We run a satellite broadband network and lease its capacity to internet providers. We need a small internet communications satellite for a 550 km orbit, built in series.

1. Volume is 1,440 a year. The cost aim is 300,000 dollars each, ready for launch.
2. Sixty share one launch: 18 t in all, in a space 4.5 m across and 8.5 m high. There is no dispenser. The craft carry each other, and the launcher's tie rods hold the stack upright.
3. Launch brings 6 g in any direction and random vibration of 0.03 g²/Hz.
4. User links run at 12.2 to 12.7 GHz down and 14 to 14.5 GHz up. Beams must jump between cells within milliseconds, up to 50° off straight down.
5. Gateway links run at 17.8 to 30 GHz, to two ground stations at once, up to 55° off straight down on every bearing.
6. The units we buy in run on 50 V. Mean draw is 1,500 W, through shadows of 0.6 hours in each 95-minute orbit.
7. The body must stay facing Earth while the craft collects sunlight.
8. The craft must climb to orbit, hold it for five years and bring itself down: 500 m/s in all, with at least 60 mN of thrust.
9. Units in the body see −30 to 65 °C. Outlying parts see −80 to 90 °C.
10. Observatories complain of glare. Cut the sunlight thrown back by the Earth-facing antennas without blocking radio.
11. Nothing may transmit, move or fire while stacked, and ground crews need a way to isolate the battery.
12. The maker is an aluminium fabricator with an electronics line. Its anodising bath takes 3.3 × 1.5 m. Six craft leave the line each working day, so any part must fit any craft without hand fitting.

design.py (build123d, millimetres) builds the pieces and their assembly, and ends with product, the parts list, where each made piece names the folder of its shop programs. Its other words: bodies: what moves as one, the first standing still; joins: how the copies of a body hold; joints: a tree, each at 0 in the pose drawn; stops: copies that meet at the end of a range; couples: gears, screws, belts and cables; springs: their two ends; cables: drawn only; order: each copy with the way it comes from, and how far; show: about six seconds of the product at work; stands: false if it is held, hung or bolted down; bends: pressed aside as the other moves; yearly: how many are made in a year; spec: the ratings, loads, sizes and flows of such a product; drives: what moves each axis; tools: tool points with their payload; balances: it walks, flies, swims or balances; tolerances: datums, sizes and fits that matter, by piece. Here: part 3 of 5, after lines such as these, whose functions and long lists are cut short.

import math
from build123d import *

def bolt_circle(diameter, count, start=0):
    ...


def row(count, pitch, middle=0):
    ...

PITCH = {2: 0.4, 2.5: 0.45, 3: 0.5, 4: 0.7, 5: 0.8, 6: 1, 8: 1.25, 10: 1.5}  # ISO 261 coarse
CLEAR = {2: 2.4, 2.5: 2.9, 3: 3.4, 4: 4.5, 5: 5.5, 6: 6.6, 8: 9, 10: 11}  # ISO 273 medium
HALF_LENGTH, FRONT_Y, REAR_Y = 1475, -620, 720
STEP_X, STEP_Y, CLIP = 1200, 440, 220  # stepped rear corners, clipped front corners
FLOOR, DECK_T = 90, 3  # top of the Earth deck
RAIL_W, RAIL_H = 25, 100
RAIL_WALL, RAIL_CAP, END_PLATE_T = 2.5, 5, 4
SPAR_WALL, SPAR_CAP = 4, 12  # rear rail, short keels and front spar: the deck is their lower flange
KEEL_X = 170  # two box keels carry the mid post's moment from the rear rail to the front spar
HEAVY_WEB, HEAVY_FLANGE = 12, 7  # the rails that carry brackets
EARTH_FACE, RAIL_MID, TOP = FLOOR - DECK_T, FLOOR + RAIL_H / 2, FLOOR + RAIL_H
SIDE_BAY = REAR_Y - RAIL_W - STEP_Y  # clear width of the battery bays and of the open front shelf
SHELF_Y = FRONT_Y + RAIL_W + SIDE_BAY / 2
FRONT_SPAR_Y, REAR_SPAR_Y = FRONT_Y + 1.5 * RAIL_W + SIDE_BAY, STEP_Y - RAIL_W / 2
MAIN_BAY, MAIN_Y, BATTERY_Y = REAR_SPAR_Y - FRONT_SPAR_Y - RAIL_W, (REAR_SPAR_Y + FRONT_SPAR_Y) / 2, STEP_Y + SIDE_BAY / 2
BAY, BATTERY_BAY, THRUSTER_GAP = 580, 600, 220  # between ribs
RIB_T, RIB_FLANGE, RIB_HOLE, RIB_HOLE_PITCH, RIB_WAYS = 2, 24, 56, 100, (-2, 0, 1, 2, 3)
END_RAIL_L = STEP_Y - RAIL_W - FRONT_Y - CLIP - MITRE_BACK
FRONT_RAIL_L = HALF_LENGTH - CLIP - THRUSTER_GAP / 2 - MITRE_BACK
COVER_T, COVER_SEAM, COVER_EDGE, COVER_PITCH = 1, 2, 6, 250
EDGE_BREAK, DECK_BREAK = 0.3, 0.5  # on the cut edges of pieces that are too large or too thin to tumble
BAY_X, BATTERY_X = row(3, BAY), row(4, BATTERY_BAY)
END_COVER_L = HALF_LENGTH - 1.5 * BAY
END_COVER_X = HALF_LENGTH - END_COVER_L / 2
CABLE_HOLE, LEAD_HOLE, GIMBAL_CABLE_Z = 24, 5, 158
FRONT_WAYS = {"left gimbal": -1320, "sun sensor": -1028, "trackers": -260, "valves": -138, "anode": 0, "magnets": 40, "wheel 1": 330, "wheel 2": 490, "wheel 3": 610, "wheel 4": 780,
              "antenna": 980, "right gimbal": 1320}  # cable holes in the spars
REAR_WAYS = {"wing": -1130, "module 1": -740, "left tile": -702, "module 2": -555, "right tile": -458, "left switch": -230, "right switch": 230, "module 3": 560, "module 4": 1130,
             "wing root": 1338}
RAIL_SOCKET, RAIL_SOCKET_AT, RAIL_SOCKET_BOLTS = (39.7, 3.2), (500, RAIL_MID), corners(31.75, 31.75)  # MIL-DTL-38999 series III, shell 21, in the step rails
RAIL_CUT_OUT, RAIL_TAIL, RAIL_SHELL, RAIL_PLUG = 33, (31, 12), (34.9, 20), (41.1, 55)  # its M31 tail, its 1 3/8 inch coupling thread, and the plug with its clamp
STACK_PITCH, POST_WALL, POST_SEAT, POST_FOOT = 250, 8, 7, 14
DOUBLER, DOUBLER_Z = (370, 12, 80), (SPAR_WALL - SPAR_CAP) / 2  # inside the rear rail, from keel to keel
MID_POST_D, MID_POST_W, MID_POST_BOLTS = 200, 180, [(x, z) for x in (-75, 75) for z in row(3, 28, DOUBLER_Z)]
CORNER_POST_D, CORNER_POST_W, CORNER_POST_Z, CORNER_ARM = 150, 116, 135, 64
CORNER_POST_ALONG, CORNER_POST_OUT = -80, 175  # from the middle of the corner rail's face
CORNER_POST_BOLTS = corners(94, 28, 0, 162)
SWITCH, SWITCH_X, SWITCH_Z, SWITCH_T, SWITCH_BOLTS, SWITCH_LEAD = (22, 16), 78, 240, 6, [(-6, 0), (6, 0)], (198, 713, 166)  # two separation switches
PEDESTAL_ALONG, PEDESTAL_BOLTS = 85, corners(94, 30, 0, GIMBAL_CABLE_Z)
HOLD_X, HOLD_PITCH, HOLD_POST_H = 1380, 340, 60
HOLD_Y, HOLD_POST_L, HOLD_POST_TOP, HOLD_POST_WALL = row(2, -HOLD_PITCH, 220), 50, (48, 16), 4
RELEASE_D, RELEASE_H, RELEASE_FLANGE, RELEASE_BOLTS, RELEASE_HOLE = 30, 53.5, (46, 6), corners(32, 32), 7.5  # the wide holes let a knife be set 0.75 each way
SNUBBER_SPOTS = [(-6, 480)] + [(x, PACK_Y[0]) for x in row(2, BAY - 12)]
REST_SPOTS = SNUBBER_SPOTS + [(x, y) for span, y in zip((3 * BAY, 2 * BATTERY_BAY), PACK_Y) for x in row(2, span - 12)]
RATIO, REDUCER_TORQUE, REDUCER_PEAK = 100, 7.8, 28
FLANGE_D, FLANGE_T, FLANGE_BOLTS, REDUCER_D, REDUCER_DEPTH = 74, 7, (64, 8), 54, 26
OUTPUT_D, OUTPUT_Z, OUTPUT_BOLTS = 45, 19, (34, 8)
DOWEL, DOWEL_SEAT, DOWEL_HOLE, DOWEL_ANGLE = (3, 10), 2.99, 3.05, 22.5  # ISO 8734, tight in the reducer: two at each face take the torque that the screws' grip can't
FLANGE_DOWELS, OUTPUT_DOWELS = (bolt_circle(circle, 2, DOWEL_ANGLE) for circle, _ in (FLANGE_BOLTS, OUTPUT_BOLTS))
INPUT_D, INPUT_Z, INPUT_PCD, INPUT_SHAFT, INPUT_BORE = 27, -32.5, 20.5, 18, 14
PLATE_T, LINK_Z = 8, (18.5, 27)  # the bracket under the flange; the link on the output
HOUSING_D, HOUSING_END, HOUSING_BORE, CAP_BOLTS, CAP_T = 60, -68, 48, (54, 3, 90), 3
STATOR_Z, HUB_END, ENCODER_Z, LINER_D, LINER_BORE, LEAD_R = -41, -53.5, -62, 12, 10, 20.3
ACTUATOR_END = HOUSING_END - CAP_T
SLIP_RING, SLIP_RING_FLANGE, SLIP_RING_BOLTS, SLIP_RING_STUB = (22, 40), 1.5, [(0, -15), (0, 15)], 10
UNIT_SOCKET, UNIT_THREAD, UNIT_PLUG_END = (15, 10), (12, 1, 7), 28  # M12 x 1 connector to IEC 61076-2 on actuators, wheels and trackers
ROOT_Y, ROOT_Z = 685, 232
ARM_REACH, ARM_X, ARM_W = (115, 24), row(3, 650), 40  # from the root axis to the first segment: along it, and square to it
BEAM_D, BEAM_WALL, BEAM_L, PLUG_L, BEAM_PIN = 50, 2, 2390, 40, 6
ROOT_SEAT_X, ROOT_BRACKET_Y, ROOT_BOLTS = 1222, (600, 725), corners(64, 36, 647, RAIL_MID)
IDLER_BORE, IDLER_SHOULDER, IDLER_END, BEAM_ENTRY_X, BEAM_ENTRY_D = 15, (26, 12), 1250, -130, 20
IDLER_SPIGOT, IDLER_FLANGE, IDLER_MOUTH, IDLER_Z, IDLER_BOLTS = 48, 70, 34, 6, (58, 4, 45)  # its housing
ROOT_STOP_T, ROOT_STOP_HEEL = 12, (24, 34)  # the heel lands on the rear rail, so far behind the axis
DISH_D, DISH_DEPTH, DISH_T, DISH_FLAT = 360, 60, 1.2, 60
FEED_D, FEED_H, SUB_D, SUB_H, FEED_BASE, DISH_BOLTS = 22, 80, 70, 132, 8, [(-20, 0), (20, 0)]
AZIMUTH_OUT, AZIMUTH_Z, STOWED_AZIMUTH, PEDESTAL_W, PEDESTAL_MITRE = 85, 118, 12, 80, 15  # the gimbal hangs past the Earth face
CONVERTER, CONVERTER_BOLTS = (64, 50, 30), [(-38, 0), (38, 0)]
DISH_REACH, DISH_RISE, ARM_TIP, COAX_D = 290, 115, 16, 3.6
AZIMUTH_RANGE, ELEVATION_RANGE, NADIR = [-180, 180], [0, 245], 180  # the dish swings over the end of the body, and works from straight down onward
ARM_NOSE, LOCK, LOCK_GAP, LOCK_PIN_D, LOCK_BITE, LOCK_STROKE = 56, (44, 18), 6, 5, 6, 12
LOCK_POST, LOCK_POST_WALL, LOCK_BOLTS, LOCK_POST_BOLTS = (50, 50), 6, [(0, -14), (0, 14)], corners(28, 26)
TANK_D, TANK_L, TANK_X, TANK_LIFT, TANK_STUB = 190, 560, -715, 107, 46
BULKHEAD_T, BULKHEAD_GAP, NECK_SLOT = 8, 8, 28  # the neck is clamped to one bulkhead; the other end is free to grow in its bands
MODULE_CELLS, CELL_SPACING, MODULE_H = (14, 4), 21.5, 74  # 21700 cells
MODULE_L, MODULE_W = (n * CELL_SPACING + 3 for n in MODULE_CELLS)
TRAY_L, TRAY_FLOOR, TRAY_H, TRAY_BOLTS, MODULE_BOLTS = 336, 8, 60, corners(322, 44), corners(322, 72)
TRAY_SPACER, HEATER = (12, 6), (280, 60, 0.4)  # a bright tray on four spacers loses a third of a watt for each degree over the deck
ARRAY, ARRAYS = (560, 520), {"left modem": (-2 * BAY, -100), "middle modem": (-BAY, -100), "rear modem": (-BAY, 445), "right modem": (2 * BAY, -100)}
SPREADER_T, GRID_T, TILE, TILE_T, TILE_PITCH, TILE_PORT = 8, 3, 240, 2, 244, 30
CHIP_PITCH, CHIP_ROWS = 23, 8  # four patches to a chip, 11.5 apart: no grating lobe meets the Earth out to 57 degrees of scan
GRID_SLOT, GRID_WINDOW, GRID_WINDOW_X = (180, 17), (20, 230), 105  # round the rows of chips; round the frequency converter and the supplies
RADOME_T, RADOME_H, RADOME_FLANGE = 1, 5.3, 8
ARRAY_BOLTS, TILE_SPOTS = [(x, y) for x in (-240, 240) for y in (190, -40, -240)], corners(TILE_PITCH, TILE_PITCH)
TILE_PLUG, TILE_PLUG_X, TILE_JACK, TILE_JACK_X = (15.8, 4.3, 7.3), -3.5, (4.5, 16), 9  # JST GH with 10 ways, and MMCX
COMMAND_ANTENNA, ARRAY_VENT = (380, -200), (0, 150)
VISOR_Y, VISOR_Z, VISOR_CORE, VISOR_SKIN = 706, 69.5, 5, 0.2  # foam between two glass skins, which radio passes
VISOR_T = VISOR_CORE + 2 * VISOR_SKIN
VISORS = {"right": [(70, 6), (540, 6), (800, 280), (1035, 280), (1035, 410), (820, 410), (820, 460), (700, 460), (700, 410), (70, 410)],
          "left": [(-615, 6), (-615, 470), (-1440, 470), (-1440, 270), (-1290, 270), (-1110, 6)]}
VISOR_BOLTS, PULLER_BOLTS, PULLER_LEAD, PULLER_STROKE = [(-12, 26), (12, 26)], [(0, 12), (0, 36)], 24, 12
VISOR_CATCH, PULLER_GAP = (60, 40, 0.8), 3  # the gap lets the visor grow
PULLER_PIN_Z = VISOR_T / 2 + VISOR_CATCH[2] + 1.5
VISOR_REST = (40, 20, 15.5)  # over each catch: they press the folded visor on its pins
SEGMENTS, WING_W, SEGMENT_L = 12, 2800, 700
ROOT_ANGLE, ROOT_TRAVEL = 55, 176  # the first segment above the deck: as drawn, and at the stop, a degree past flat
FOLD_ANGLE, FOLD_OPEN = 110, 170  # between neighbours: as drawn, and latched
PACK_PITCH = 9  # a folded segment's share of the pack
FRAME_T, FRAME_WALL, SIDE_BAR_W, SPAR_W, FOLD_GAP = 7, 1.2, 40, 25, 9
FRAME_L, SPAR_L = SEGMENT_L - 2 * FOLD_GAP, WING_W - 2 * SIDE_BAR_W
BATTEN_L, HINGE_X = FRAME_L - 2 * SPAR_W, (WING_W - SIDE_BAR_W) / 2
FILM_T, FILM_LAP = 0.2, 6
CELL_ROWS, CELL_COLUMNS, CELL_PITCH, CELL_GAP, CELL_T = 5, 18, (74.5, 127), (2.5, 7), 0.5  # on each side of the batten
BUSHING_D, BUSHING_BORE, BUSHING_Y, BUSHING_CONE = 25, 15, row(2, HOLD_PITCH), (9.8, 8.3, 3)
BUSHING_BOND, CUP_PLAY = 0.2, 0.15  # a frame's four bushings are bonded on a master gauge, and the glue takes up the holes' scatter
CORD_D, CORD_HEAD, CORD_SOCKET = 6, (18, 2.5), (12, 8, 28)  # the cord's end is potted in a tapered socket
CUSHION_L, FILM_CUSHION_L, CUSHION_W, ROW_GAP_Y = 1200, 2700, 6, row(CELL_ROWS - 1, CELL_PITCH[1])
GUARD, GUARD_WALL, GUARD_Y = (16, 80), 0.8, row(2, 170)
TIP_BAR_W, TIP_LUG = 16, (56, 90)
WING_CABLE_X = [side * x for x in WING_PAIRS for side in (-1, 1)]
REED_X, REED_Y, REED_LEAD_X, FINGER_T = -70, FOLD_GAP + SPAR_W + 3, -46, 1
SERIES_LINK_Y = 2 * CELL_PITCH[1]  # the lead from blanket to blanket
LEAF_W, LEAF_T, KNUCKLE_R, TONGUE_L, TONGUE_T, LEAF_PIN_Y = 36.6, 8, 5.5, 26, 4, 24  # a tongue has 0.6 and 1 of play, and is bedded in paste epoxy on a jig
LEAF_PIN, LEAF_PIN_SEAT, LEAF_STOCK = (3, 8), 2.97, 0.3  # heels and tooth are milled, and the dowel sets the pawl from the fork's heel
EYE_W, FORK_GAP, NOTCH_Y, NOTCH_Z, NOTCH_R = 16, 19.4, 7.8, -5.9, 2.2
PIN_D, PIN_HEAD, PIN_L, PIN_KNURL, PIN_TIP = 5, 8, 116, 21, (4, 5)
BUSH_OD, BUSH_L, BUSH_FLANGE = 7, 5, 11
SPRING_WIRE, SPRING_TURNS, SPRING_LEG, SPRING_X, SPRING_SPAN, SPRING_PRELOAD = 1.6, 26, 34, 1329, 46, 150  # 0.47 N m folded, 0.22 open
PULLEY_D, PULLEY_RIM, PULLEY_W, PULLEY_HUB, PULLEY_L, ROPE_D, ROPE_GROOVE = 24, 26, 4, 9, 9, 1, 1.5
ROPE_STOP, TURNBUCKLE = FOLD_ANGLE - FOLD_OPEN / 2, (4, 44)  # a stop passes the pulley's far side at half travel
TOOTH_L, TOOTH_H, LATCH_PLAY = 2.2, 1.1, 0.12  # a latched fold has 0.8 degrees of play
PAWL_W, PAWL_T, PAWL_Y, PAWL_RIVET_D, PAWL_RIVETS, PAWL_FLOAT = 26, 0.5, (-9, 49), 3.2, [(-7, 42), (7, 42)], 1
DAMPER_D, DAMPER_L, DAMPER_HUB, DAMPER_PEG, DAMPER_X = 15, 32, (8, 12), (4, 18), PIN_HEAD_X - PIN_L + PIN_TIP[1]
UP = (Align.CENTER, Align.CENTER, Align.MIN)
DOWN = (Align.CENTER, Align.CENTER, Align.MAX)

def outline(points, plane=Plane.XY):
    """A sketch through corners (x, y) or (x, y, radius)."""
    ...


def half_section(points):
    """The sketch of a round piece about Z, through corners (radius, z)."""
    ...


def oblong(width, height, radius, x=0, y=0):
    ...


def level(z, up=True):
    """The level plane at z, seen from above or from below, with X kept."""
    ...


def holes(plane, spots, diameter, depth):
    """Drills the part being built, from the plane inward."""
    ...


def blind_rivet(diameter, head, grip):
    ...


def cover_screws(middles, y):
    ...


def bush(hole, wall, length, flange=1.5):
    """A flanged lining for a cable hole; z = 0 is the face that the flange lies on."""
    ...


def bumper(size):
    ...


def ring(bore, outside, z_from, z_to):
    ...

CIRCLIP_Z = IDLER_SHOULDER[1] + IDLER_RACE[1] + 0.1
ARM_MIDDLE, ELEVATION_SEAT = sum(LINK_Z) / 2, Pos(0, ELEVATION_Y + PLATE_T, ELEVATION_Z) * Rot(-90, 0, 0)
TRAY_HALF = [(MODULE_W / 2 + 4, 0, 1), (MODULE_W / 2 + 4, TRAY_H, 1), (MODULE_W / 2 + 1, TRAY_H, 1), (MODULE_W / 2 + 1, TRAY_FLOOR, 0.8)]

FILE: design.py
TRAY_SECTION = TRAY_HALF + [(-y, z, r) for y, z, r in reversed(TRAY_HALF)]


def make_battery_tray():
    with BuildPart() as tray:
        extrude(outline(TRAY_SECTION, Plane.YZ), TRAY_L / 2, both=True)
        holes(level(TRAY_FLOOR), TRAY_BOLTS + MODULE_BOLTS, 4, TRAY_FLOOR)
    return tray.part


def make_battery_module():
    with BuildPart() as module:
        Box(TRAY_L, MODULE_W, 6, align=UP)
        holes(level(6), MODULE_BOLTS, CLEAR[4], 6)
        with Locations((0, 0, MODULE_H - 8)):
            Box(MODULE_L, MODULE_W, 6, align=UP)
        with GridLocations(CELL_SPACING, CELL_SPACING, *MODULE_CELLS):
            Cylinder(10.5, MODULE_H, align=UP)
        with Locations((MODULE_L / 2, 0, 0)):  # protection board and socket
            Box(3, 40, MODULE_H - 2, align=UP)
    return module.part


def make_battery_heater():
    with BuildPart() as film:
        Box(*HEATER, align=DOWN)
    return film.part


def make_tray_spacer():
    return ring(CLEAR[4], TRAY_SPACER[0], 0, TRAY_SPACER[1])


# Phased arrays, command antenna and visors

def make_heat_spreader():
    with BuildPart() as plate:
        extrude(outline(oblong(*ARRAY, 20)), SPREADER_T)
        holes(level(SPREADER_T), TILE_SPOTS, TILE_PORT, SPREADER_T)
        holes(level(SPREADER_T), [ARRAY_VENT], 10, SPREADER_T)  # lets the air out from under the radome
        holes(level(SPREADER_T), ARRAY_BOLTS, 4, SPREADER_T)
    return plate.part


def make_shield_grid():
    with BuildPart() as grid:
        with BuildSketch():
            RectangleRounded(TILE, TILE, 3)
            with GridLocations(0, CHIP_PITCH, 1, CHIP_ROWS):  # a slot for each row of chips
                RectangleRounded(*GRID_SLOT, 2, mode=Mode.SUBTRACT)
            RectangleRounded(TILE_PORT, CHIP_PITCH, 2, mode=Mode.SUBTRACT)
            with GridLocations(2 * GRID_WINDOW_X, 0, 2, 1):
                RectangleRounded(*GRID_WINDOW, 2, mode=Mode.SUBTRACT)
        extrude(amount=GRID_T)
    return grid.part


def make_array_board():
    with BuildPart() as board:
        extrude(outline(oblong(TILE, TILE, 3)), TILE_T)
    return board.part


def make_array_connector():
    with BuildPart() as pair:  # the soldered socket and its plug as one
        Box(*TILE_PLUG, align=UP)
        chamfer(pair.edges().filter_by(Axis.Z).group_by(Axis.Y)[-1], 1.5)
    return pair.part


def make_array_coax_jack():
    with BuildPart() as pair:  # the soldered jack and its plug as one
        Cylinder(TILE_JACK[0] / 2, TILE_JACK[1], align=UP)
    return pair.part


def radome_form(grow):
    """The forming tool's shape, grown by the sheet."""
    shift = grow * math.tan(math.radians(22.5))
    with BuildPart(mode=Mode.PRIVATE) as form:
        for z, inset in ((0, RADOME_FLANGE), (RADOME_H, RADOME_FLANGE + RADOME_H)):
            with BuildSketch(Plane.XY.offset(z + grow)):
                RectangleRounded(ARRAY[0] - 2 * (inset - shift), ARRAY[1] - 2 * (inset - shift), 24 - inset + shift)
        loft(ruled=True)
    return form.part


def make_radome():
    with BuildPart() as radome:
        extrude(outline(oblong(*ARRAY, 20)), RADOME_T)
        add(radome_form(RADOME_T))
        add(radome_form(0), mode=Mode.SUBTRACT)
    return radome.part


def make_command_antenna():
    with BuildPart() as antenna:
        extrude(outline(oblong(80, 80, 8)), 10)
        Cylinder(5, 15, align=DOWN)
        holes(level(0, up=False), [(-30, 0), (30, 0)], 4, 8.5)
    return antenna.part


def visor(hand, thickness):
    with BuildPart() as sheet:
        extrude(outline([(x, y, 5) for x, y in VISORS[hand]]), thickness, dir=(0, 0, 1))
    return sheet.part


def make_right_visor():
    return visor("right", VISOR_CORE)


def make_left_visor():
    return visor("left", VISOR_CORE)


def make_right_visor_skin():
    return visor("right", VISOR_SKIN)


def make_left_visor_skin():
    return visor("left", VISOR_SKIN)


def make_visor_catch():
    with BuildPart() as plate:  # spreads the pin's load over the foam
        extrude(outline(oblong(*VISOR_CATCH[:2], 3)), VISOR_CATCH[2])
    return plate.part


def make_visor_rest():
    return bumper(VISOR_REST)


def make_visor_hinge_base():
    deck = VISOR_Z - EARTH_FACE
    with BuildPart() as base:
        extrude(outline([(-5, deck), (33, deck), (33, deck + 9), (10, deck + 9), (4.5, 4.5, 4), (-5, 4.5, 4)], Plane.YZ), 20, both=True)
        with Locations((0, 0, deck + 9)):
            Box(28.2, 80, 30, align=UP, mode=Mode.SUBTRACT)
        with Locations((0, 15.5, -VISOR_T / 2 - 0.5)):
            Box(50, 20, 30, align=UP, mode=Mode.SUBTRACT)
        Cylinder(2, 40, rotation=(0, 90, 0))
        holes(level(deck + 9), VISOR_BOLTS, 4, 9)
    return base.part


def make_visor_hinge_leaf():
    with BuildPart() as leaf:
        Cylinder(4.2, 28, rotation=(0, 90, 0))
        with Locations((0, 35, -VISOR_T / 2)):
            Box(28, 70, 2, align=DOWN)
        Cylinder(2.03, 28, rotation=(0, 90, 0), mode=Mode.SUBTRACT)
    return leaf.part


def make_pin_puller():
    deck = VISOR_Z - EARTH_FACE
    with BuildPart() as case:
        extrude(outline(oblong(18, 44, 3, 0, PULLER_LEAD), Plane.XY.offset(deck)), PULLER_PIN_Z + 2.5 - deck)
        holes(level(deck + 9), PULLER_BOLTS, 4, 9)
        holes(Plane.XZ, [(0, PULLER_PIN_Z)], 3.06, 18 + PULLER_STROKE)
    return case.part


def make_puller_pin():
    with BuildPart() as pin:
        with Locations((0, 6 - PULLER_GAP / 2, PULLER_PIN_Z)):
            Cylinder(1.5, 24 + PULLER_GAP, rotation=(90, 0, 0))
    return pin.part


# Wing

def frame_section(width):
    return oblong(width, FRAME_T, 0.5), [(y, z) for y, z, _ in oblong(width - 2 * FRAME_WALL, FRAME_T - 2 * FRAME_WALL, 0)]


def frame_tube(width, length):
    outside, void = frame_section(width)
    with BuildPart(mode=Mode.PRIVATE) as tube:
        extrude(outline(outside, Plane.YZ), length / 2, both=True)
        extrude(outline(void, Plane.YZ), length / 2, both=True, mode=Mode.SUBTRACT)
    return tube.part


def break_ends(width, length):
    """Chamfers the long edges of a frame tube's sawn ends."""
    with BuildSketch(Plane.XZ, mode=Mode.PRIVATE) as side:
        Rectangle(length, FRAME_T)
        chamfer(side.vertices(), EDGE_BREAK)
    extrude(side.sketch, width, both=True, mode=Mode.INTERSECT)


def make_side_bar():
    with BuildPart() as bar:
        add(frame_tube(SIDE_BAR_W, FRAME_L))
        break_ends(SIDE_BAR_W, FRAME_L)
        holes(level(FRAME_T / 2), [(y, 0) for y in BUSHING_Y], BUSHING_D, FRAME_T)
        holes(level(FRAME_T / 2), [(y, 0) for y in row(2, SEGMENT_L - 2 * LEAF_PIN_Y)], LEAF_PIN[0] + 0.4, FRAME_T)
        for end in (-1, 1):  # a pawl lies on the back of each fold
            holes(level(end * FRAME_T / 2, up=end > 0), [(end * (SEGMENT_L / 2 - y), x) for x, y in PAWL_RIVETS], PAWL_RIVET_D + 0.1, FRAME_WALL)
    return bar.part


def make_wing_spar():
    with BuildPart() as spar:
        add(frame_tube(SPAR_W, SPAR_L))
        edge = Plane.XZ.offset(SPAR_W / 2)
        holes(edge, [(x, 0) for side in (-1, 1) for x in row(2, SPRING_SPAN, side * SPRING_X)], SPRING_WIRE + 0.2, SPAR_W)
        holes(edge, [(x, 0) for x in WING_CABLE_X], LEAD_HOLE, SPAR_W)
        holes(edge, [(DAMPER_X - DAMPER_PEG[1], 0)], DAMPER_PEG[0] + 0.4, SPAR_W)
    return spar.part


def make_root_spar():
    with BuildPart() as spar:
        add(frame_tube(SPAR_W, SPAR_L))
        holes(Plane.XZ.offset(SPAR_W / 2), [(x, 0) for x in (*WING_CABLE_X, REED_LEAD_X)], LEAD_HOLE, SPAR_W)
        holes(level(FRAME_T / 2), [(x, 0) for arm in ARM_X for x in row(2, ARM_W / 2, arm)], 4.1, FRAME_WALL)
    return spar.part


def make_batten():
    with BuildPart() as batten:
        add(frame_tube(SPAR_W, BATTEN_L))
        holes(Plane.XZ.offset(SPAR_W / 2), [(y, 0) for y in row(2, 2 * SERIES_LINK_Y)], LEAD_HOLE, SPAR_W)  # either way round: the spare hole vents it
    return batten.part


def make_wing_bush():
    return bush(LEAD_HOLE, 0.4, SPAR_W, 0.7)

def make_wing_film():
    with BuildPart() as film:
        with BuildSketch():
            RectangleRounded(SPAR_L + 2 * FILM_LAP, FRAME_L - 2, 3)
        extrude(amount=FILM_T)
    return film.part


def make_cell_blanket():
    (across, along), (gap_x, gap_y) = CELL_PITCH, CELL_GAP
    with BuildPart() as blanket:
        with BuildSketch():
            with GridLocations(across, along, CELL_COLUMNS, CELL_ROWS):
                Rectangle(across - gap_x, along - gap_y)
            with GridLocations(0, along, 1, CELL_ROWS):  # ribbons string each row
                Rectangle(across * (CELL_COLUMNS - 1), 8)
            with GridLocations(across * (CELL_COLUMNS - 1), 0, 2, 1):
                Rectangle(8, along * (CELL_ROWS - 1))
        extrude(amount=CELL_T)
    return blanket.part


def make_cell_cushion():
    return bumper((CUSHION_L, CUSHION_W, (PACK_PITCH + FRAME_T) / 2))


def make_film_cushion():
    return bumper((FILM_CUSHION_L, CUSHION_W, (PACK_PITCH - FRAME_T) / 2 - FILM_T))


def make_spar_cushion():
    return bumper((CUSHION_L, CUSHION_W, PACK_PITCH - FRAME_T))


def make_edge_guard():
    depth, length = GUARD
    with BuildPart() as clip:
        with Locations((GUARD_WALL, 0, 0)):
            Box(depth, length, FRAME_T + 2 * GUARD_WALL, align=(Align.MAX, Align.CENTER, Align.CENTER))
        Box(depth, length, FRAME_T, align=(Align.MAX, Align.CENTER, Align.CENTER), mode=Mode.SUBTRACT)
    return clip.part


def bushing_wall():
    """From the floor of the cup that takes the cone below, round the outside to the top of the flange."""
    (foot, tip, high), body, half = BUSHING_CONE, BUSHING_D / 2 - BUSHING_BOND, PACK_PITCH / 2
    return [(tip + CUP_PLAY - 0.1, high + 0.2 - half), (foot + CUP_PLAY, -half), (body - 0.3, -half), (body, 0.3 - half), (body, FRAME_T / 2), (BUSHING_D / 2 + 1, FRAME_T / 2), (BUSHING_D / 2 + 1, half)]


def make_stack_bushing():
    (foot, tip, high), bore, half, wall = BUSHING_CONE, BUSHING_BORE / 2, PACK_PITCH / 2, bushing_wall()
    with BuildPart() as bushing:  # cup and cone carry the pack's side load down to the knife
        revolve(half_section([(bore, wall[0][1]), *wall, (foot, half), (tip, half + high), (bore, half + high)]), Axis.Z)
    return bushing.part


def make_cord_anchor():
    top, wall, bore, recess = PACK_PITCH / 2, bushing_wall(), CORD_SOCKET[0] / 2 + 0.25, CORD_HEAD[0] / 2 + 0.25
    with BuildPart() as button:  # the last bushing: the head of the cord's socket lies flush in it
        revolve(half_section([(bore, wall[0][1]), *wall, (recess, top), (recess, top - CORD_HEAD[1]), (bore, top - CORD_HEAD[1])]), Axis.Z)
    return button.part


def make_cord_socket():
    (head, thick), (wide, narrow, length), top = CORD_HEAD, CORD_SOCKET, PACK_PITCH / 2
    with BuildPart() as socket:
        revolve(half_section([(0, top - length), (narrow / 2, top - length), (wide / 2, -top), (wide / 2, top - thick), (head / 2, top - thick), (head / 2, top), (0, top)]), Axis.Z)
    return socket.part


def make_tip_bar():
    with BuildPart() as bar:
        add(frame_tube(TIP_BAR_W, WING_W))
        break_ends(TIP_BAR_W, WING_W)
    return bar.part


def make_tip_lug():
    width, height = TIP_LUG
    with BuildPart() as lug:
        extrude(outline([(-width / 2, 0), (width / 2, 0), (11, height, 9), (-11, height, 9)]), 3, dir=(0, 0, 1))
        holes(level(3), [(0, height - 14)], 10, 3)
    return lug.part


def tongue():
    """The corners of the end that is bonded into a side bar; the fold's axis is the origin."""
    top, bottom, end = (TONGUE_T - PACK_PITCH) / 2, -(TONGUE_T + PACK_PITCH) / 2, FOLD_GAP + TONGUE_L
    return [(FOLD_GAP, bottom), (end - 1, bottom), (end, bottom + 0.6), (end, top - 0.6), (end - 1, top), (FOLD_GAP, top)]


HEEL_RAKE = 180 - FOLD_OPEN  # of the eye's heel and tooth: when the fold is open, both stand square to the pawl


def raked(ahead, z):
    """The corner at height z that lies so far ahead of the eye's heel."""
    return ahead / math.cos(math.radians(HEEL_RAKE)) + z * math.tan(math.radians(HEEL_RAKE)), z


def leaf_section(tooth=False, stock=0):
    crest = -LEAF_T - TOOTH_H
    heel = [raked(-stock, 0), raked(-stock, crest), raked(TOOTH_L + stock, crest), raked(TOOTH_L + stock, -LEAF_T)] if tooth else [(-stock, 0), (-stock, -LEAF_T)]
    with BuildSketch(Plane.YZ, mode=Mode.PRIVATE) as section:  # the two heels meet when the fold is open
        add(outline([*heel, (FOLD_GAP, -LEAF_T), *tongue(), (FOLD_GAP, 0)]))
        Circle(KNUCKLE_R)
    return section.sketch


def fork_notch():
    return outline(oblong(FORK_GAP, 2 * NOTCH_Y, NOTCH_R), Plane.XY.offset(NOTCH_Z))


def leaf_holes(bore):
    holes(Plane.YZ.offset(LEAF_W / 2), [(0, 0)], bore, LEAF_W)
    holes(level(0), [(0, LEAF_PIN_Y)], LEAF_PIN_SEAT, LEAF_T)


def make_fork_leaf():
    with BuildPart() as leaf:
        extrude(leaf_section(), LEAF_W / 2, both=True)
        extrude(fork_notch(), 3 * KNUCKLE_R, mode=Mode.SUBTRACT)
        leaf_holes(PIN_D)
    return leaf.part


def make_eye_leaf():
    with BuildPart() as leaf:
        extrude(leaf_section(tooth=True), LEAF_W / 2, both=True)
        with GridLocations(EYE_W + LEAF_W, 0, 2, 1):
            Box(LEAF_W, 2 * NOTCH_Y, 3 * LEAF_T, mode=Mode.SUBTRACT)
        leaf_holes(BUSH_OD)
    return leaf.part


def make_leaf_pin():
    with BuildPart() as pin:
        Cylinder(LEAF_PIN[0] / 2, LEAF_PIN[1], align=DOWN)
        chamfer(pin.edges().filter_by(GeomType.CIRCLE), 0.2)
    return pin.part


def make_hinge_bush():
    bore, seat = PIN_D / 2, BUSH_OD / 2
    with BuildPart() as bush:
        revolve(half_section([(bore, 1 - BUSH_L), (seat - 0.3, 1 - BUSH_L), (seat, 1.5 - BUSH_L), (seat, 0), (BUSH_FLANGE / 2, 0), (BUSH_FLANGE / 2, 1), (bore, 1)]), Axis.Z)
    return bush.part


def hinge_pin_profile():
    knurl, shank, tip, shoulder = PIN_D / 2 + 0.03, PIN_D / 2 - 0.025, PIN_TIP[0] / 2 + 0.03, PIN_TIP[1] - PIN_L
    return [(0, -PIN_L), (tip - 0.5, -PIN_L), (tip, 0.8 - PIN_L), (tip, shoulder), (shank, shoulder + 0.5), (shank, -PIN_KNURL - 0.3), (knurl, -PIN_KNURL), (knurl, 0), (PIN_HEAD / 2, 0), (PIN_HEAD / 2, 1.5), (PIN_HEAD / 2 - 0.5, 2), (0, 2)]


def make_hinge_pin():
    with BuildPart() as pin:  # knurled under the head for the pulley and the fork, and at the tip for the damper
        revolve(half_section(hinge_pin_profile()), Axis.Z)
    return pin.part


def make_fold_spring():
    radius, wire = PACK_PITCH / 2, SPRING_WIRE / 2
    with BuildPart() as spring:
        with BuildSketch(Plane.YZ):
            Circle(radius + wire + 0.02)
            Circle(radius - wire - 0.02, mode=Mode.SUBTRACT)
        extrude(amount=SPRING_SPAN / 2 + wire + 0.02, both=True)
        with Locations(Pos(SPRING_SPAN / 2, 0, -radius) * Rot(-90, 0, 0), Rot(FOLD_ANGLE, 0, 0) * Pos(-SPRING_SPAN / 2, 0, radius) * Rot(-90, 0, 0)):
            Cylinder(wire, SPRING_LEG, align=UP)
    return spring.part


def make_sync_pulley():
    rim, root, hub, bore, (near, far) = PULLEY_RIM / 2, (PULLEY_D - ROPE_D) / 2, PULLEY_HUB / 2, PIN_D / 2, row(2, ROPE_GROOVE, PULLEY_W / 2)
    groove = [(rim, near), (root, near), (root, far), (rim, far)]
    with BuildPart() as pulley:
        revolve(half_section([(bore, 0), (rim, 0), *groove, (rim, PULLEY_W), (hub, PULLEY_W), (hub, PULLEY_L), (bore, PULLEY_L)]), Axis.Z)
        holes(level(PULLEY_W), [(root - 1, 0)], 3, PULLEY_W)  # seat of the rope's swaged stop
    return pulley.part


def make_turnbuckle():
    (barrel, half), bore = (size / 2 for size in TURNBUCKLE), ROPE_D / 2
    with BuildPart() as screw:  # barrel and swaged ends as one
        revolve(half_section([(bore, -half), (1.25, -half), (1.25, -half / 2), (barrel, -half / 2), (barrel, half / 2), (1.25, half / 2), (1.25, half), (bore, half)]), Axis.Z)
    return screw.part


PAWL_CATCH = -TOOTH_L - LATCH_PLAY  # the window's edge behind the tooth


def make_latch_pawl():
    tip, tail = PAWL_Y
    with BuildPart() as pawl:  # the eye leaf's tooth lifts the end by 1 and drops into the window
        with BuildSketch():
            with Locations((0, (tip + tail) / 2)):
                RectangleRounded(PAWL_W, tail - tip, 2)
            with Locations((0, PAWL_CATCH)):
                RectangleRounded(EYE_W + 2.4, 4, 0.4, align=(Align.CENTER, Align.MIN), mode=Mode.SUBTRACT)
            with Locations(*PAWL_RIVETS):
                SlotCenterToCenter(PAWL_FLOAT, PAWL_RIVET_D + 0.1, rotation=90, mode=Mode.SUBTRACT)
        extrude(amount=PAWL_T)
        holes(level(PAWL_T), [(0, LEAF_PIN_Y)], LEAF_PIN[0] + 0.04, PAWL_T)
    return pawl.part


def make_pawl_rivet():
    return blind_rivet(PAWL_RIVET_D, 6.5, PAWL_T + FRAME_WALL)


def make_damper_case():
    with BuildPart() as case:
        with BuildSketch(Plane.YZ.offset(2)):
            Circle(DAMPER_D / 2)
        extrude(amount=DAMPER_L)
        with Locations(Pos(DAMPER_PEG[1], 0, -PACK_PITCH / 2) * Rot(-90, 0, 0)):
            Cylinder(DAMPER_PEG[0] / 2, FOLD_GAP + SPAR_W, align=UP)
        holes(Plane((0, 0, 0), z_dir=(-1, 0, 0)), [(0, 0)], DAMPER_HUB[0] + 0.06, DAMPER_HUB[1] + 1.5)
    return case.part


def make_damper_hub():
    with BuildPart() as hub:
        with BuildSketch(Plane.YZ):
            Circle(DAMPER_HUB[0] / 2)
        extrude(amount=DAMPER_HUB[1])
        holes(Plane((0, 0, 0), z_dir=(-1, 0, 0)), [(0, 0)], PIN_TIP[0], PIN_TIP[1] + 1)
    return hub.part


def make_magnet_finger():
    with BuildPart() as finger:  # reaches across the first fold, and brings the magnet to the switch in the last ten degrees
        extrude(outline(oblong(22, 2 * REED_Y, 2, 0, -4)), FINGER_T)
    return finger.part


def make_reed_switch():
    with BuildPart() as switch:
        Box(24, 6, 6)
    return switch.part


def make_switch_magnet():
    with BuildPart() as magnet:
        Box(20, 6, 3, align=UP)
    return magnet.part


# Where each copy stands, what holds it, and the order of work

PIECES, SCREWS, PLACES, BODIES = {}, {}, {}, {"chassis": []}
JOINS, JOINTS, STOPS, COUPLES, SPRINGS, BENDS, DRIVES, TOOLS, CABLES, ORDER = ([] for _ in range(10))
CRAFT = Rot(0, 0, -90)  # the craft's own axes in the product's frame
HOME, FLIP, ALONG_X = Location(), Rot(180, 0, 0), Rot(0, 90, 0)
X, Y, Z = Vector(1, 0, 0), Vector(0, 1, 0), Vector(0, 0, 1)
SHEET, BAR, PROFILE, CASTING, STAINLESS = "aluminium 5052-H32", "aluminium 6061-T6", "aluminium 6063-T6", "aluminium A356", "stainless steel 304"


def made(material, finish, *names, **more):
    for name in names:
        PIECES[name] = {"folder": name.lower().replace(" ", "_").replace("-", "_"), "material": material, "finish": finish, **more}


def bought(name, sold_as, material, finish, grams, **more):
    PIECES[name] = {"bought": sold_as, "material": material, "finish": finish, "grams": grams, **more}


def tapped(spots, size, z_from, z_to):
    return [{"male": False, "d": size, "pitch": PITCH[size], "from": [x, y, z_from], "to": [x, y, z_to]} for x, y in spots]


def put(piece, place, body="chassis"):
    PLACES.setdefault(piece, []).append(place)
    BODIES.setdefault(body, []).append(copy := f"{piece}-{len(PLACES[piece])}")
    return copy


def placed(piece, shape):
    return [CRAFT * place * shape for place in PLACES[piece]]


def at(place, x=0, y=0, z=0):
    return (place * Pos(x, y, z)).position


def point(place, x=0, y=0, z=0):
    return [round(v, 4) for v in at(CRAFT * place, x, y, z)]


def way(place, direction):
    return [round(v, 6) for v in (at(CRAFT * place, *direction) - at(CRAFT * place)).normalized()]


def step(copies, place=HOME, direction=Z, travel=150):
    return {"put": [copies] if isinstance(copies, str) else copies, "from": way(place, direction), "travel": travel}


def group(name, steps, place=HOME, direction=Z, travel=150):
    return [{"group": name, "steps": steps}, step("@" + name, place, direction, travel)]


def join(how, copy, *others):
    JOINS.extend([copy, other, how] for other in others)
    return copy


def screws(standard, size, length, face, spots, body="chassis", lock="thread lock"):
    """Sets screws with their heads on a face, and gives their step."""
    kind = {"ISO4762": "Cap", "ISO7380": "Button", "ISO10642": "Countersunk"}[standard]
    name = f"{kind} screw M{size}x{length}, {lock}"
    SCREWS[name], PIECES[name] = (standard, size, length), {"bought": f"{standard} M{size}x{length}", "finish": "stainless steel"}
    return step([put(name, face * Pos(*spot), body) for spot in spots], face, Z, length + 2)


def hinge(name, on, moves, place, direction, limits=None, **more):
    JOINTS.append({"name": name, "type": "hinge", "on": on, "moves": moves, "at": point(place), "axis": way(place, direction), **({"range": limits} if limits else {}), **more})


def via(place, x, y, z, direction, body="chassis"):
    return [[body, point(place, x, y, z), way(place, direction)]]


def run(radius, *path, place=HOME, body="chassis"):
    """A cable's points along straights, with its corners rounded."""
    path = [Vector(p) for p in path]
    path = [p for k, p in enumerate(path) if k == 0 or (p - path[k - 1]).length > 0.01]
    ways = [(b - a).normalized() for a, b in zip(path, path[1:])]
    marks = [(path[0], ways[0])]
    for corner, before, after in zip(path[1:], ways, ways[1:]):
        back = radius * math.tan(math.radians(before.get_angle(after)) / 2)
        marks += [(corner - before * back, before), (corner + after * back, after)]
    marks.append((path[-1], ways[-1]))
    return [via(place, *p, d, body)[0] for k, (p, d) in enumerate(marks) if k == 0 or (p - marks[k - 1][0]).length > 1]


def cable(diameter, finish, *through):
    CABLES.append({"d": diameter, "finish": finish, "through": sum(through, [])})


# Chassis: rails, spars, keels and ribs are welded to each other, stitch-welded to the deck, and anodised with it, so that it radiates the boxes' heat.
made(SHEET, "#c4c8cc anodised", "Earth deck", "Long rib", "Short rib")
made(SHEET, "white paint", "Bay cover", "End cover", "Battery cover")
made(BAR, "#c4c8cc anodised", "Rear rail", "Rear spar", "Front spar", "End rail", "Front rail", "Step rail", "Right corner rail", "Left corner rail", "Hold-down post", "Tank bulkhead",
     "Short keel", "Long keel", "Rail end plate")
made(BAR, "aluminium", "Switch striker", "Post doubler")
made(BAR, "#a07c4e anodised", "Mid post", "Corner post")
bought("Thermal knife", "flanged thermal knife hold-down release with cone seat and tensioner for 6 mm aramid cord, 8 kN, 48 V 15 W", "aluminium", "gold anodised", 120)
bought("Separation switch", "sealed plunger microswitch 60 V 2 A, normally closed, trips at 1 of 4.5 mm", "stainless steel", "black plastic", 9)
bought("Pack rest", "silicone bumper 10 x 60 x 14, 70 Shore A", "silicone", "white rubber", 10)
bought("Pack snubber", "silicone bumper 20 x 60 x 27, 70 Shore A", "silicone", "grey rubber", 39)
for name, size, grams in (("Spar bush", "24 x 25", 1.8), ("Rail bush", "24 x 20", 1.5), ("Rib bush", "56 x 3", 0.9), ("Keel bush", "56 x 25", 4.4), ("Lead bush", "5 x 12", 0.12)):
    bought(name, "flanged nylon cable bush " + size, "nylon", "black plastic", grams)
RAIL_THREAD = {"d": RAIL_SHELL[0], "pitch": 2.54, "from": [0, 0, RAIL_SOCKET[1] + 4], "to": [0, 0, RAIL_SOCKET[1] + RAIL_SHELL[1]]}
bought("Rail socket", "keyed circular flange socket MIL-DTL-38999 III, insert 21-11, 11 contacts of 23 A", "aluminium", "nickel", 60, threads=[{"male": True, **RAIL_THREAD}])
bought("Wing plug", "keyed circular cable plug with cable clamp, MIL-DTL-38999 III, insert 21-11, 11 contacts of 23 A", "aluminium", "nickel", 85, threads=[{"male": False, **RAIL_THREAD}])
bought("Arming plug", "keyed circular bridging plug MIL-DTL-38999 III, insert 21-11", "aluminium", "red anodised", 75, threads=[{"male": False, **RAIL_THREAD}])
bought("Heat pipe", "flat aluminium heat pipe 700 x 40 x 3, 100 W", "aluminium", "#c4c8cc anodised", 140)
DECK_SUNK, DECK_PLAIN, DECK_PORTS, LAST_PLUGS = [], [], [], []
DECK = put("Earth deck", Pos(0, 0, EARTH_FACE))
ORDER.append({"put": [DECK]})
CORNER = {side: Pos(side * (HALF_LENGTH - CLIP / 2), FRONT_Y + CLIP / 2, 0) * Rot(0, 0, side * 45) for side in (-1, 1)}
RAIL_SOCKETS = {side: Pos(side * STEP_X, *RAIL_SOCKET_AT) * Rot(0, side * 90, 0) for side in (-1, 1)}


def deck_screws(place, spots, length):
    """Countersunk screws from the Earth face into a unit that stands on the deck."""
    spots = [tuple(at(place, x, y))[:2] for x, y in spots]
    DECK_SUNK.extend(spots)
    return screws("ISO10642", 4, length, Pos(0, 0, EARTH_FACE) * FLIP, [(x, -y) for x, y in spots])


def hang_under_deck(place, spots, length):
    """Cap screws from inside the bays into a unit on the Earth face."""
    spots = [tuple(at(place, x, y))[:2] for x, y in spots]
    DECK_PLAIN.extend(spots)
    return screws("ISO4762", 4, length, Pos(0, 0, FLOOR), spots)


def weld_on(piece, place, *neighbours):
    copy = join("weld", put(piece, place), DECK, *neighbours)
    ORDER.append(step(copy))
    return copy


def line_hole(piece, face, host, body="chassis", travel=15):
    return step(join("glue", put(piece, face, body), host), face, Z, travel)


def build_chassis():
    rear_spar = weld_on("Rear spar", Pos(0, REAR_SPAR_Y, RAIL_MID))
    front_spar = weld_on("Front spar", Pos(0, FRONT_SPAR_Y, RAIL_MID))
    rear_rail = weld_on("Rear rail", Pos(0, REAR_Y - RAIL_W / 2, RAIL_MID) * Rot(0, 0, 180))
    front_face = Rot(90, 0, 0)
    bushes = [{"put": [join("glue", put("Spar bush", Pos(x, y - RAIL_W / 2, RAIL_MID) * front_face), spar) for x in ways.values()], "path": [point(HOME, 0, -30), point(HOME, -25), point(HOME, 0, 0, 150)]}
              for spar, y, ways in ((rear_spar, REAR_SPAR_Y, REAR_WAYS), (front_spar, FRONT_SPAR_Y, FRONT_WAYS))]
    for side, name in ((1, "Right"), (-1, "Left")):
        hand = Pos(0, 0, RAIL_MID) * Rot(0, 90 - 90 * side, 0)
        across, upright = Rot(0, 0, 90), Rot(0, 0, 90) * Rot(90, 0, 0)
        weld_on("Step rail", hand * Pos(STEP_X - RAIL_W / 2, BATTERY_Y) * across, rear_spar, rear_rail)
        end = weld_on("End rail", hand * Pos(HALF_LENGTH - RAIL_W / 2, STEP_Y - RAIL_W - END_RAIL_L / 2) * across, rear_spar, front_spar)
        front = weld_on("Front rail", hand * Pos((THRUSTER_GAP + FRONT_RAIL_L) / 2, FRONT_Y + RAIL_W / 2))
        weld_on(name + " corner rail", CORNER[side] * Pos(0, RAIL_W / 2, RAIL_MID), end, front)
        for y in HOLD_Y:
            weld_on("Hold-down post", Pos(side * HOLD_X, y, FLOOR) * Rot(0, 0, -side * 90), end)
        for x in row(2, TANK_L + 2 * BULKHEAD_GAP + BULKHEAD_T, TANK_X) * (side < 0):
            weld_on("Tank bulkhead", Pos(x - BULKHEAD_T / 2, SHELF_Y, FLOOR) * Location(Plane.YZ), front, front_spar)
        x, y, z = SWITCH_LEAD
        bushes += [line_hole("Lead bush", face, rear_rail) for face in (Pos(side * x, y, TOP), Pos(side * x, REAR_Y - RAIL_W, z) * front_face)]
        weld_on("Short rib", hand * Pos(THRUSTER_GAP / 2, SHELF_Y) * upright, front, front_spar)
        for x in (BAY / 2, 1.5 * BAY):
            web = hand * Pos(x - RIB_FLANGE / 2, MAIN_Y) * upright
            long_rib = weld_on("Long rib", web, rear_spar, front_spar)
            bushes.append({"put": [join("glue", put("Rib bush", web * Pos(k * RIB_HOLE_PITCH, 0) * FLIP), long_rib) for k in RIB_WAYS], "path": [point(HOME, -5 * side), point(HOME, 0, 0, 150)]})
        weld_on("Short rib", hand * Pos(BATTERY_BAY - RIB_FLANGE / 2, BATTERY_Y) * upright, rear_spar, rear_rail)
        weld_on("Short keel", Pos(side * KEEL_X, BATTERY_Y, RAIL_MID) * across, rear_spar, rear_rail)
        keel = weld_on("Long keel", Pos(side * KEEL_X, MAIN_Y, RAIL_MID) * across, rear_spar, front_spar)
        mouths = [hand * Pos(KEEL_X + RAIL_W / 2, MAIN_Y + k * RIB_HOLE_PITCH) * ALONG_X for k in RIB_WAYS]
        bushes.append({"put": [join("glue", put("Keel bush", mouth), keel) for mouth in mouths], "path": [point(HOME, 30 * side), point(HOME, 0, 0, 150)]})
        for x, y, *rails in ((HALF_LENGTH, REAR_SPAR_Y, rear_spar, end), (THRUSTER_GAP / 2, FRONT_Y + RAIL_W / 2, front)):
            ORDER.append(step(join("weld", put("Rail end plate", hand * Pos(x - END_PLATE_T, y) * upright), *rails)))
    ORDER.append(step(join("glue", put("Post doubler", Pos(0, REAR_Y - SPAR_WALL - DOUBLER[1] / 2, RAIL_MID)), rear_rail), HOME, X, STEP_X + DOUBLER[0]))
    ORDER.extend(bushes)
    ORDER.append(step(put("Mid post", Pos(0, REAR_Y + MID_POST_D / 2 + 2, 0) * Rot(0, 0, 180)), HOME, Y))  # the three posts stand on a master gauge while their screws are tightened
    ORDER.append({**screws("ISO4762", 10, 30, Pos(0, REAR_Y - SPAR_WALL - DOUBLER[1], RAIL_MID) * front_face, MID_POST_BOLTS), "travel": 2 * RAIL_W})
    for side, plug in ((1, "Arming plug"), (-1, "Wing plug")):
        for piece, z in (("Switch striker", SWITCH[1] / 2), ("Separation switch", SWITCH_Z)):
            seat = Pos(side * SWITCH_X, REAR_Y, z) * front_face
            ORDER.extend([step(put(piece, seat), seat), screws("ISO7380", 3, 12, seat * Pos(0, 0, SWITCH_T), SWITCH_BOLTS)])
        foot, seat = CORNER[side] * Pos(side * CORNER_POST_ALONG, 0, 0), RAIL_SOCKETS[side]
        ORDER.append(step(put("Corner post", foot * Pos(0, -CORNER_POST_OUT, CORNER_POST_Z)), foot, -Y))
        ORDER.append(screws("ISO4762", 8, 25, foot * Pos(0, -POST_FOOT, 0) * front_face, CORNER_POST_BOLTS))
        for post in (Pos(side * HOLD_X, y, FLOOR + HOLD_POST_H) for y in HOLD_Y):  # the four cones sit in the master gauge of the wing's bushings while their screws are tightened
            ORDER.extend([step(put("Thermal knife", post)), screws("ISO4762", 6, 20, post * Pos(0, 0, RELEASE_FLANGE[1]), RELEASE_BOLTS)])
        ORDER.extend([step(put("Rail socket", seat), seat), screws("ISO7380", 3, 12, seat * Pos(0, 0, RAIL_SOCKET[1]), RAIL_SOCKET_BOLTS)])
        LAST_PLUGS.insert(0, step(put(plug, seat), seat, Z, 20))


def close_covers():
    covers = [("Bay cover", Pos(x, MAIN_Y, TOP), HOME, BAY, MAIN_BAY) for x in BAY_X] + [("Battery cover", Pos(x, BATTERY_Y, TOP), HOME, BATTERY_BAY, SIDE_BAY) for x in BATTERY_X]
    covers += [("End cover", Pos(side * END_COVER_X, MAIN_Y, TOP), turn, END_COVER_L, MAIN_BAY) for side, turn in ((1, HOME), (-1, Pos(0, 0, COVER_T) * Rot(0, 180, 0)))]
    for piece, place, turn, length, bay in covers:
        half = (bay + RAIL_W) / 2 - COVER_EDGE
        ORDER.extend([step(sheet := put(piece, place * turn)), screws("ISO7380", 4, 8, place * Pos(0, 0, COVER_T), cover_screws([0], -half) + cover_screws([0], half))])
        ORDER.extend(step(join("glue", put("Pack rest", Pos(x, y, TOP + COVER_T)), sheet)) for x, y in REST_SPOTS if abs(x - at(place).X) < length / 2 and abs(y - at(place).Y) < half)
    ORDER.append(step([join("glue", put("Pack snubber", Pos(x, y, EARTH_FACE) * FLIP), DECK) for x, y in SNUBBER_SPOTS], HOME, -Z))


build_chassis()


# Actuators, wing root and gimbals
MOTOR, REDUCER = "vacuum-grade frameless brushless motor 50 x 8, 48 V, 0.25 N m, Hall sensors", "strain wave reducer, hollow unit 14, 100 to 1, 7.8 N m, bore 14, with dowel holes"
ENCODER = "off-axis absolute magnetic encoder 29, bore 12, 18 bit"
bought("Motor stator", MOTOR, "laminated silicon steel", "steel", 39.6)
bought("Motor windings", MOTOR, "copper, potted", "copper", 43)
bought("Motor Hall board", MOTOR, "glass-epoxy board", "green", 1.9)
bought("Motor rotor", MOTOR, "steel ring with neodymium magnets", "nickel", 32.5)
bought("Reducer case", REDUCER, "alloy steel", "grey steel", 483)
bought("Reducer output", REDUCER, "bearing steel", "bright steel", 142, threads=tapped(bolt_circle(*OUTPUT_BOLTS), 3, OUTPUT_Z, OUTPUT_Z - 4.5))
bought("Reducer input", REDUCER, "alloy steel", "bright steel", 74, threads=tapped(bolt_circle(INPUT_PCD, 6), 3, INPUT_Z, INPUT_Z + 4.5))
bought("Reducer dowel", "hardened dowel pin ISO 8734 3 m6 x 10", "hardened steel", "bright steel", 0.55)
bought("Encoder ring", ENCODER, "stainless steel", "black steel", 14)
bought("Encoder head", ENCODER, "glass-epoxy board", "green", 5)
bought("Liner bush", "plain polyimide bush 12 x 14 x 4", "polyimide", "brown plastic", 0.25)
bought("Slip ring stator", "capsule slip ring 22 x 40, 14 ways of 5 A, with a coax rotary joint to 3 GHz", "aluminium", "black anodised", 40)
bought("Slip ring rotor", PIECES["Slip ring stator"]["bought"], "stainless steel", "stainless steel", 18)
UNIT_SCREW = {"d": UNIT_THREAD[0], "pitch": UNIT_THREAD[1], "from": [0, 0, UNIT_SOCKET[1]], "to": [0, 0, UNIT_SOCKET[1] - UNIT_THREAD[2]]}
bought("Unit socket", "keyed M12 hybrid socket for potting, with leads, 3 contacts of 8 A and 11 of 1 A", "aluminium", "nickel", 4, threads=[{"male": False, **UNIT_SCREW}])
bought("Unit plug", "keyed M12 hybrid cable plug with coupling screw and cable clamp, 3 contacts of 8 A and 11 of 1 A", "aluminium", "nickel", 9, threads=[{"male": True, **UNIT_SCREW}])
bought("Launch lock", "paraffin pin puller actuator 48 V 10 W, 140 N, pin 5, stroke 12", "aluminium", "gold anodised", 70)
bought("Lock pin", PIECES["Launch lock"]["bought"], "hardened stainless steel", "stainless steel", 5)
bought("Dish transceiver", "Ka-band transceiver module: up-converter, amplifier, low-noise down-converter and diplexer, 12 V 15 W over its coax", "aluminium", "gold anodised", 200,
       threads=tapped(DISH_BOLTS, 4, CONVERTER[2], CONVERTER[2] - 9))
bought("Idler bearing outer ring", "aligning needle roller bearing 20 x 42 x 20, inner ring 38.5 long, vacuum grease", "bearing steel", "bright steel", 109)
bought("Idler bearing inner ring", PIECES["Idler bearing outer ring"]["bought"], "bearing steel", "bright steel", 53)
bought("Idler circlip", "shaft circlip DIN 471 20 x 1.2, groove 19 x 1.3", "spring steel", "black steel", 1.3)
bought("Arm pin", "slotted spring pin ISO 8752 6 x 60", "spring steel", "steel", 8)
bought("Plug pin", "slotted spring pin ISO 8752 6 x 50", "spring steel", "steel", 6.7)
bought("Arm rivet", "blind rivet 4 x 8, dome, aluminium, grip 3.5 to 5.5", "aluminium", "aluminium", 0.6, set=True)
made(BAR, "aluminium", "Motor housing", "Rotor hub", "Motor cap", "Cable liner", "Drive bracket", "Idler bracket", "Root beam", "Drive plug", "Idler plug", "Root stop")
made(BAR, "aluminium", "Pedestal", "Yoke", "Right dish arm", "Left dish arm", "Lock post", "Feed horn", "Subreflector")
made(CASTING, "aluminium", "Root arm")
made(SHEET, "black paint", "Reflector")
made("phenolic laminate", "white plastic", "Feed sleeve")


ACTUATORS, GIMBALS, LOCKS = [], {}, {}


def build_actuator(joint, place, turned, on, moves, limits, speed, about=-Z, **first):
    """The steps that build an actuator on its bracket; its output stands as turned."""
    rotor_body, motor = joint + " rotor", place * Pos(0, 0, STATOR_Z) * FLIP
    case, output, shaft = put("Reducer case", place, on), put("Reducer output", turned, moves), put("Reducer input", place, rotor_body)
    hub, housing = put("Rotor hub", place, rotor_body), put("Motor housing", place, on)
    rotor = join("glue", put("Motor rotor", motor, rotor_body), hub)
    stator = [join("glue", put("Motor stator", motor, on), housing), put("Motor windings", motor, on), put("Motor Hall board", motor, on)]
    dowels = [step([join("press", put("Reducer dowel", place * Pos(*spot), on), case) for spot in FLANGE_DOWELS], place, -Z, 40),
              step([join("press", put("Reducer dowel", turned * Pos(*spot, OUTPUT_Z), moves), output) for spot in OUTPUT_DOWELS], place, Z, 15)]
    ACTUATORS.append((place, on))
    hinge(joint, on, moves, place, about, limits, **first)
    hinge(rotor_body, on, rotor_body, place, about)
    COUPLES.append({"follows": rotor_body, "drive": joint, "ratio": -RATIO, "between": [shaft, output], "unit": True})
    DRIVES.append({"joint": joint, "by": [stator[0], rotor], "rated": REDUCER_TORQUE, "peak": REDUCER_PEAK, "speed": speed, "brake": False})
    return [*group(joint + " reducer", [{"put": [case, output, shaft]}, *dowels], place, Z, 45), *group(rotor_body, [{"put": [hub]}, step(rotor, place, -Z, 20)], place, -Z, 20),
            screws("ISO4762", 3, 25, place * Pos(0, 0, HUB_END) * FLIP, bolt_circle(INPUT_PCD, 3), rotor_body),
            *group(joint + " stator", [{"put": [housing]}, step(stator, place, Z, 55)], place, -Z, 55),
            screws("ISO4762", 3, 20, place * Pos(0, 0, FLANGE_T), bolt_circle(*FLANGE_BOLTS), on)]


def close_actuator(link, place, turned, on, moves, slip_ring=True):
    """The link goes on the output; its liner carries the encoder's ring through to a bush in the cap, and turns the slip ring."""
    liner, back = join("glue", put("Cable liner", place, moves), link), place * Pos(0, 0, ACTUATOR_END) * FLIP
    cap = put("Motor cap", place, on)
    inside = [step(join("glue", put(piece, place, on), cap), place, Z, 10) for piece in ("Liner bush", "Encoder head")]
    steps = [step(link, place, Z, 20), screws("ISO4762", 3, 12, turned * Pos(0, 0, LINK_Z[1]), bolt_circle(*OUTPUT_BOLTS), moves), step(liner, place, -Z, 110),
             step(join("glue", put("Encoder ring", place, moves), liner), place, -Z, 20), *group(cap, [{"put": [cap]}, *inside, line_hole("Unit socket", back * Pos(LEAD_R, 0), cap, on)], place, -Z, 15),
             screws("ISO4762", 3, 8, back, bolt_circle(*CAP_BOLTS), on)]
    if slip_ring:
        steps += [step([put("Slip ring stator", back, on), join("glue", put("Slip ring rotor", back, moves), liner)], back, Z, 15), screws("ISO4762", 3, 6, back * Pos(0, 0, SLIP_RING_FLANGE), SLIP_RING_BOLTS, on)]
    return steps + [step(put("Unit plug", back * Pos(LEAD_R, 0), on), back, Z, 15)]


ROOT_DRIVE = Pos(ROOT_SEAT_X, ROOT_Y, ROOT_Z) * Rot(0, -90, 0)


def root_screws(side):
    face = Location(Plane((side * (STEP_X + PLATE_T), 0, 0), x_dir=(0, side, 0), z_dir=(side, 0, 0)))
    return screws("ISO4762", 6, 20, face, [(side * y, z) for y, z in ROOT_BOLTS])

def build_root(segment):
    body, across = "segment 1", Rot(90, 0, 0)
    turned = ROOT * Pos(ROOT_SEAT_X, 0, 0) * Rot(0, -90, 0)
    drive = [{"put": [put("Drive bracket", ROOT_DRIVE)]}, *build_actuator("wing root", ROOT_DRIVE, turned, "chassis", body, [ROOT_ANGLE - ROOT_TRAVEL, ROOT_ANGLE], 1)]
    drive += close_actuator(drive_plug := put("Drive plug", turned, body), ROOT_DRIVE, turned, "chassis", body, slip_ring=False)
    ORDER.extend([*group("root drive", drive, HOME, X, 80), root_screws(1)])
    beam, arms = put("Root beam", ROOT, body), [join("glue", put("Root arm", ROOT * Pos(x, 0, 0), body), "Root spar-1") for x in ARM_X]
    rivets = [put("Arm rivet", SEGMENT[1] * Pos(x, FOLD_GAP + SPAR_W / 2, FRAME_T / 2 + 4), body) for arm in ARM_X for x in row(2, ARM_W / 2, arm)]
    stub = ROOT * Pos(-BEAM_L / 2, 0, 0) * Rot(0, -90, 0)
    idler_plug = put("Idler plug", stub, body)
    pins = [join("press", put("Arm pin", ROOT * Pos(x, 0, 0) * across, body), beam, arm) for x, arm in zip(ARM_X, arms)]
    left, right = row(2, BEAM_L - PLUG_L)
    stop = put("Root stop", Pos(right - ROOT_STOP_T / 2, ROOT_Y, ROOT_Z) * Rot(ROOT_TRAVEL - ROOT_ANGLE, 0, 0) * Location(Plane.YZ), body)
    STOPS.append({"joint": "wing root", "at": ROOT_ANGLE - ROOT_TRAVEL, "between": [stop, "Rear rail-1"]})
    pins += [join("press", put(pin, ROOT * Pos(x, 0, 0) * across, body), beam, *held) for pin, x, held in (("Plug pin", left, [idler_plug]), ("Arm pin", right, [drive_plug, stop]))]
    seat = Pos(-ROOT_SEAT_X, ROOT_Y, ROOT_Z) * Rot(0, 0, 180) * Rot(0, -90, 0)
    bracket, housing = put("Idler bracket", seat), put("Idler housing", seat)
    bearing = [join("glue", put("Idler bearing outer ring", seat), housing), join("glue", put("Idler bearing inner ring", stub * Pos(0, 0, IDLER_SHOULDER[1]), body), idler_plug)]
    idler = [{"put": [bracket]}, step(housing, seat, -Z, 20), screws("ISO4762", 4, 16, seat * Pos(0, 0, -2 * PLATE_T) * FLIP, bolt_circle(*IDLER_BOLTS)), step(bearing, seat, Z, 35)]
    segment += [step(arms, ROOT, Z, 20), step(rivets, ROOT, Z, 15), step(beam, ROOT, X, BEAM_L), step(idler_plug, ROOT, -X, 50), step(pins[:-1], ROOT, -Y, 70), step(stop, ROOT, X, 40)]
    ORDER.extend([{"group": body, "steps": segment}, {"put": ["@" + body], "path": [point(HOME, -PLUG_L - 5), point(HOME, 0, 0, 300)]}, step(pins[-1], ROOT, Y, 60), *group("root idler", idler, HOME, -X, 50), root_screws(-1),
                  step(join("snap", put("Idler circlip", stub * Pos(0, 0, CIRCLIP_Z), body), idler_plug), stub, Z, 10)])


def build_lock(name, seat):
    ORDER.extend([step(put("Lock post", seat * Pos(0, 0, -LOCK_POST[1] / 2))), deck_screws(seat, LOCK_POST_BOLTS, 10)])
    unit = [put("Launch lock", seat), put("Lock pin", seat, name)]
    ORDER.extend([{"put": unit, "path": [[10 * v for v in way(seat, -X)], point(HOME, 0, 0, 150)]}, screws("ISO4762", 4, 10, seat * Pos(0, 0, 4), LOCK_BOLTS)])
    JOINTS.append({"name": name, "type": "slide", "on": "chassis", "moves": name, "at": point(seat, 0, 0, LOCK[1] / 2), "axis": way(seat, -X), "range": [0, LOCK_STROKE]})
    DRIVES.append({"joint": name, "by": unit, "rated": 140, "peak": 140, "speed": 0.2, "brake": False})


def build_gimbal(side, hand):
    yoke_body, dish_body, unlocked = hand + " yoke", hand + " dish", {hand + " lock pin": LOCK_STROKE}
    foot = CORNER[side] * Pos(side * PEDESTAL_ALONG, 0, 0)
    base = foot * Pos(0, -AZIMUTH_OUT, AZIMUTH_Z) * Rot(0, 180, 0)
    azimuth = Pos(base.position) * Rot(0, 0, -side * STOWED_AZIMUTH) * FLIP
    elevation = azimuth * ELEVATION_SEAT
    pad = elevation * Pos(-side * DISH_REACH, DISH_RISE, ARM_MIDDLE) * Rot(-90, 0, 0) * Rot(0, 0, 90 - 90 * side)
    GIMBALS[side] = base, azimuth, elevation, yoke_body, dish_body
    steps = [{"put": [put("Pedestal", base)]}, *build_actuator(hand + " azimuth", base, azimuth, "chassis", yoke_body, AZIMUTH_RANGE, 15, after={**unlocked, hand + " elevation": NADIR})]
    steps += close_actuator(put("Yoke", azimuth, yoke_body), base, azimuth, "chassis", yoke_body)
    output = elevation * Rot(0, 0, 0 if side > 0 else 180 - 2 * DOWEL_ANGLE)  # the left arm's dowel holes are mirrored
    steps += build_actuator(hand + " elevation", elevation, output, yoke_body, dish_body, ELEVATION_RANGE, 8, Z * -side, after=unlocked)
    steps += close_actuator(put(hand.title() + " dish arm", elevation, dish_body), elevation, output, yoke_body, dish_body)
    ORDER.extend([*group(hand + " gimbal", steps, travel=250), screws("ISO4762", 6, 20, foot * Pos(0, -PLATE_T, 0) * Rot(90, 0, 0), PEDESTAL_BOLTS),
                  {"put": [join("glue", put("Rail bush", foot * Pos(0, HEAVY_WEB, GIMBAL_CABLE_Z) * Rot(-90, 0, 0)), hand.title() + " corner rail-1")], "path": [[40 * v for v in way(foot, Y)], [0, 0, 150]]}])
    LOCKS[side] = pad * Pos(-ARM_NOSE - LOCK_GAP - LOCK[0] / 2, 0, -(ARM_TIP + LOCK[1]) / 2)
    build_lock(hand + " lock pin", LOCKS[side])
    ORDER.extend([step(put("Dish transceiver", pad, dish_body)), screws("ISO4762", 4, 12, pad * Pos(0, 0, 4), CONVERTER_BOLTS, dish_body)])
    feed = pad * Pos(0, 0, CONVERTER[2])
    horn, vertex = put("Feed horn", feed, dish_body), feed * Pos(0, 0, FEED_BASE + DISH_T)
    sleeve = join("glue", put("Feed sleeve", feed, dish_body), horn)
    ORDER.extend([step(horn), step(put("Reflector", vertex, dish_body)), screws("ISO7380", 4, 16, vertex, DISH_BOLTS, dish_body), step(sleeve), step(join("glue", put("Subreflector", feed, dish_body), sleeve))])
    TOOLS.append({"on": horn, "at": point(feed, 0, 0, FEED_BASE + FEED_H), "payload_kg": 0})


# Propulsion: tank, fill valve, transducer, filter, latch valve, regulator, flow valve, then anode and cathode
made("mild steel S235", "nickel", "Rear pole", "Front pole", "Outer core", "Inner core", "Inner screen", "Outer screen")
made(STAINLESS, "stainless steel", "Retaining ring", "Channel spacer", "Anode", "Anode plate", "Feed pipe", "Thermal standoff", "Tank strap", "Gas manifold", "Manifold plate", "Tank line", "Anode line", "Cathode line")
made(BAR, "aluminium", "Thruster mount", "Tank saddle", "Strap block")
bought("Outer coil", "magnet coil on ceramic bobbin 32 x 63, ceramic-insulated wire, 2 A", "copper", "copper", 210)
bought("Inner coil", "magnet coil on ceramic bobbin 43 x 61, ceramic-insulated wire, 2 A", "copper", "copper", 350)
bought("Anode bush", "flanged alumina insulating bush 6.75 x 10.6 x 33.5, flange 20", "ceramic", "white ceramic", 10)
bought("Outer coil washer", "Inconel wave spring washer 24 x 16.4, free height 2, 100 N", "stainless spring steel", "stainless steel", 0.8, flexible=True)
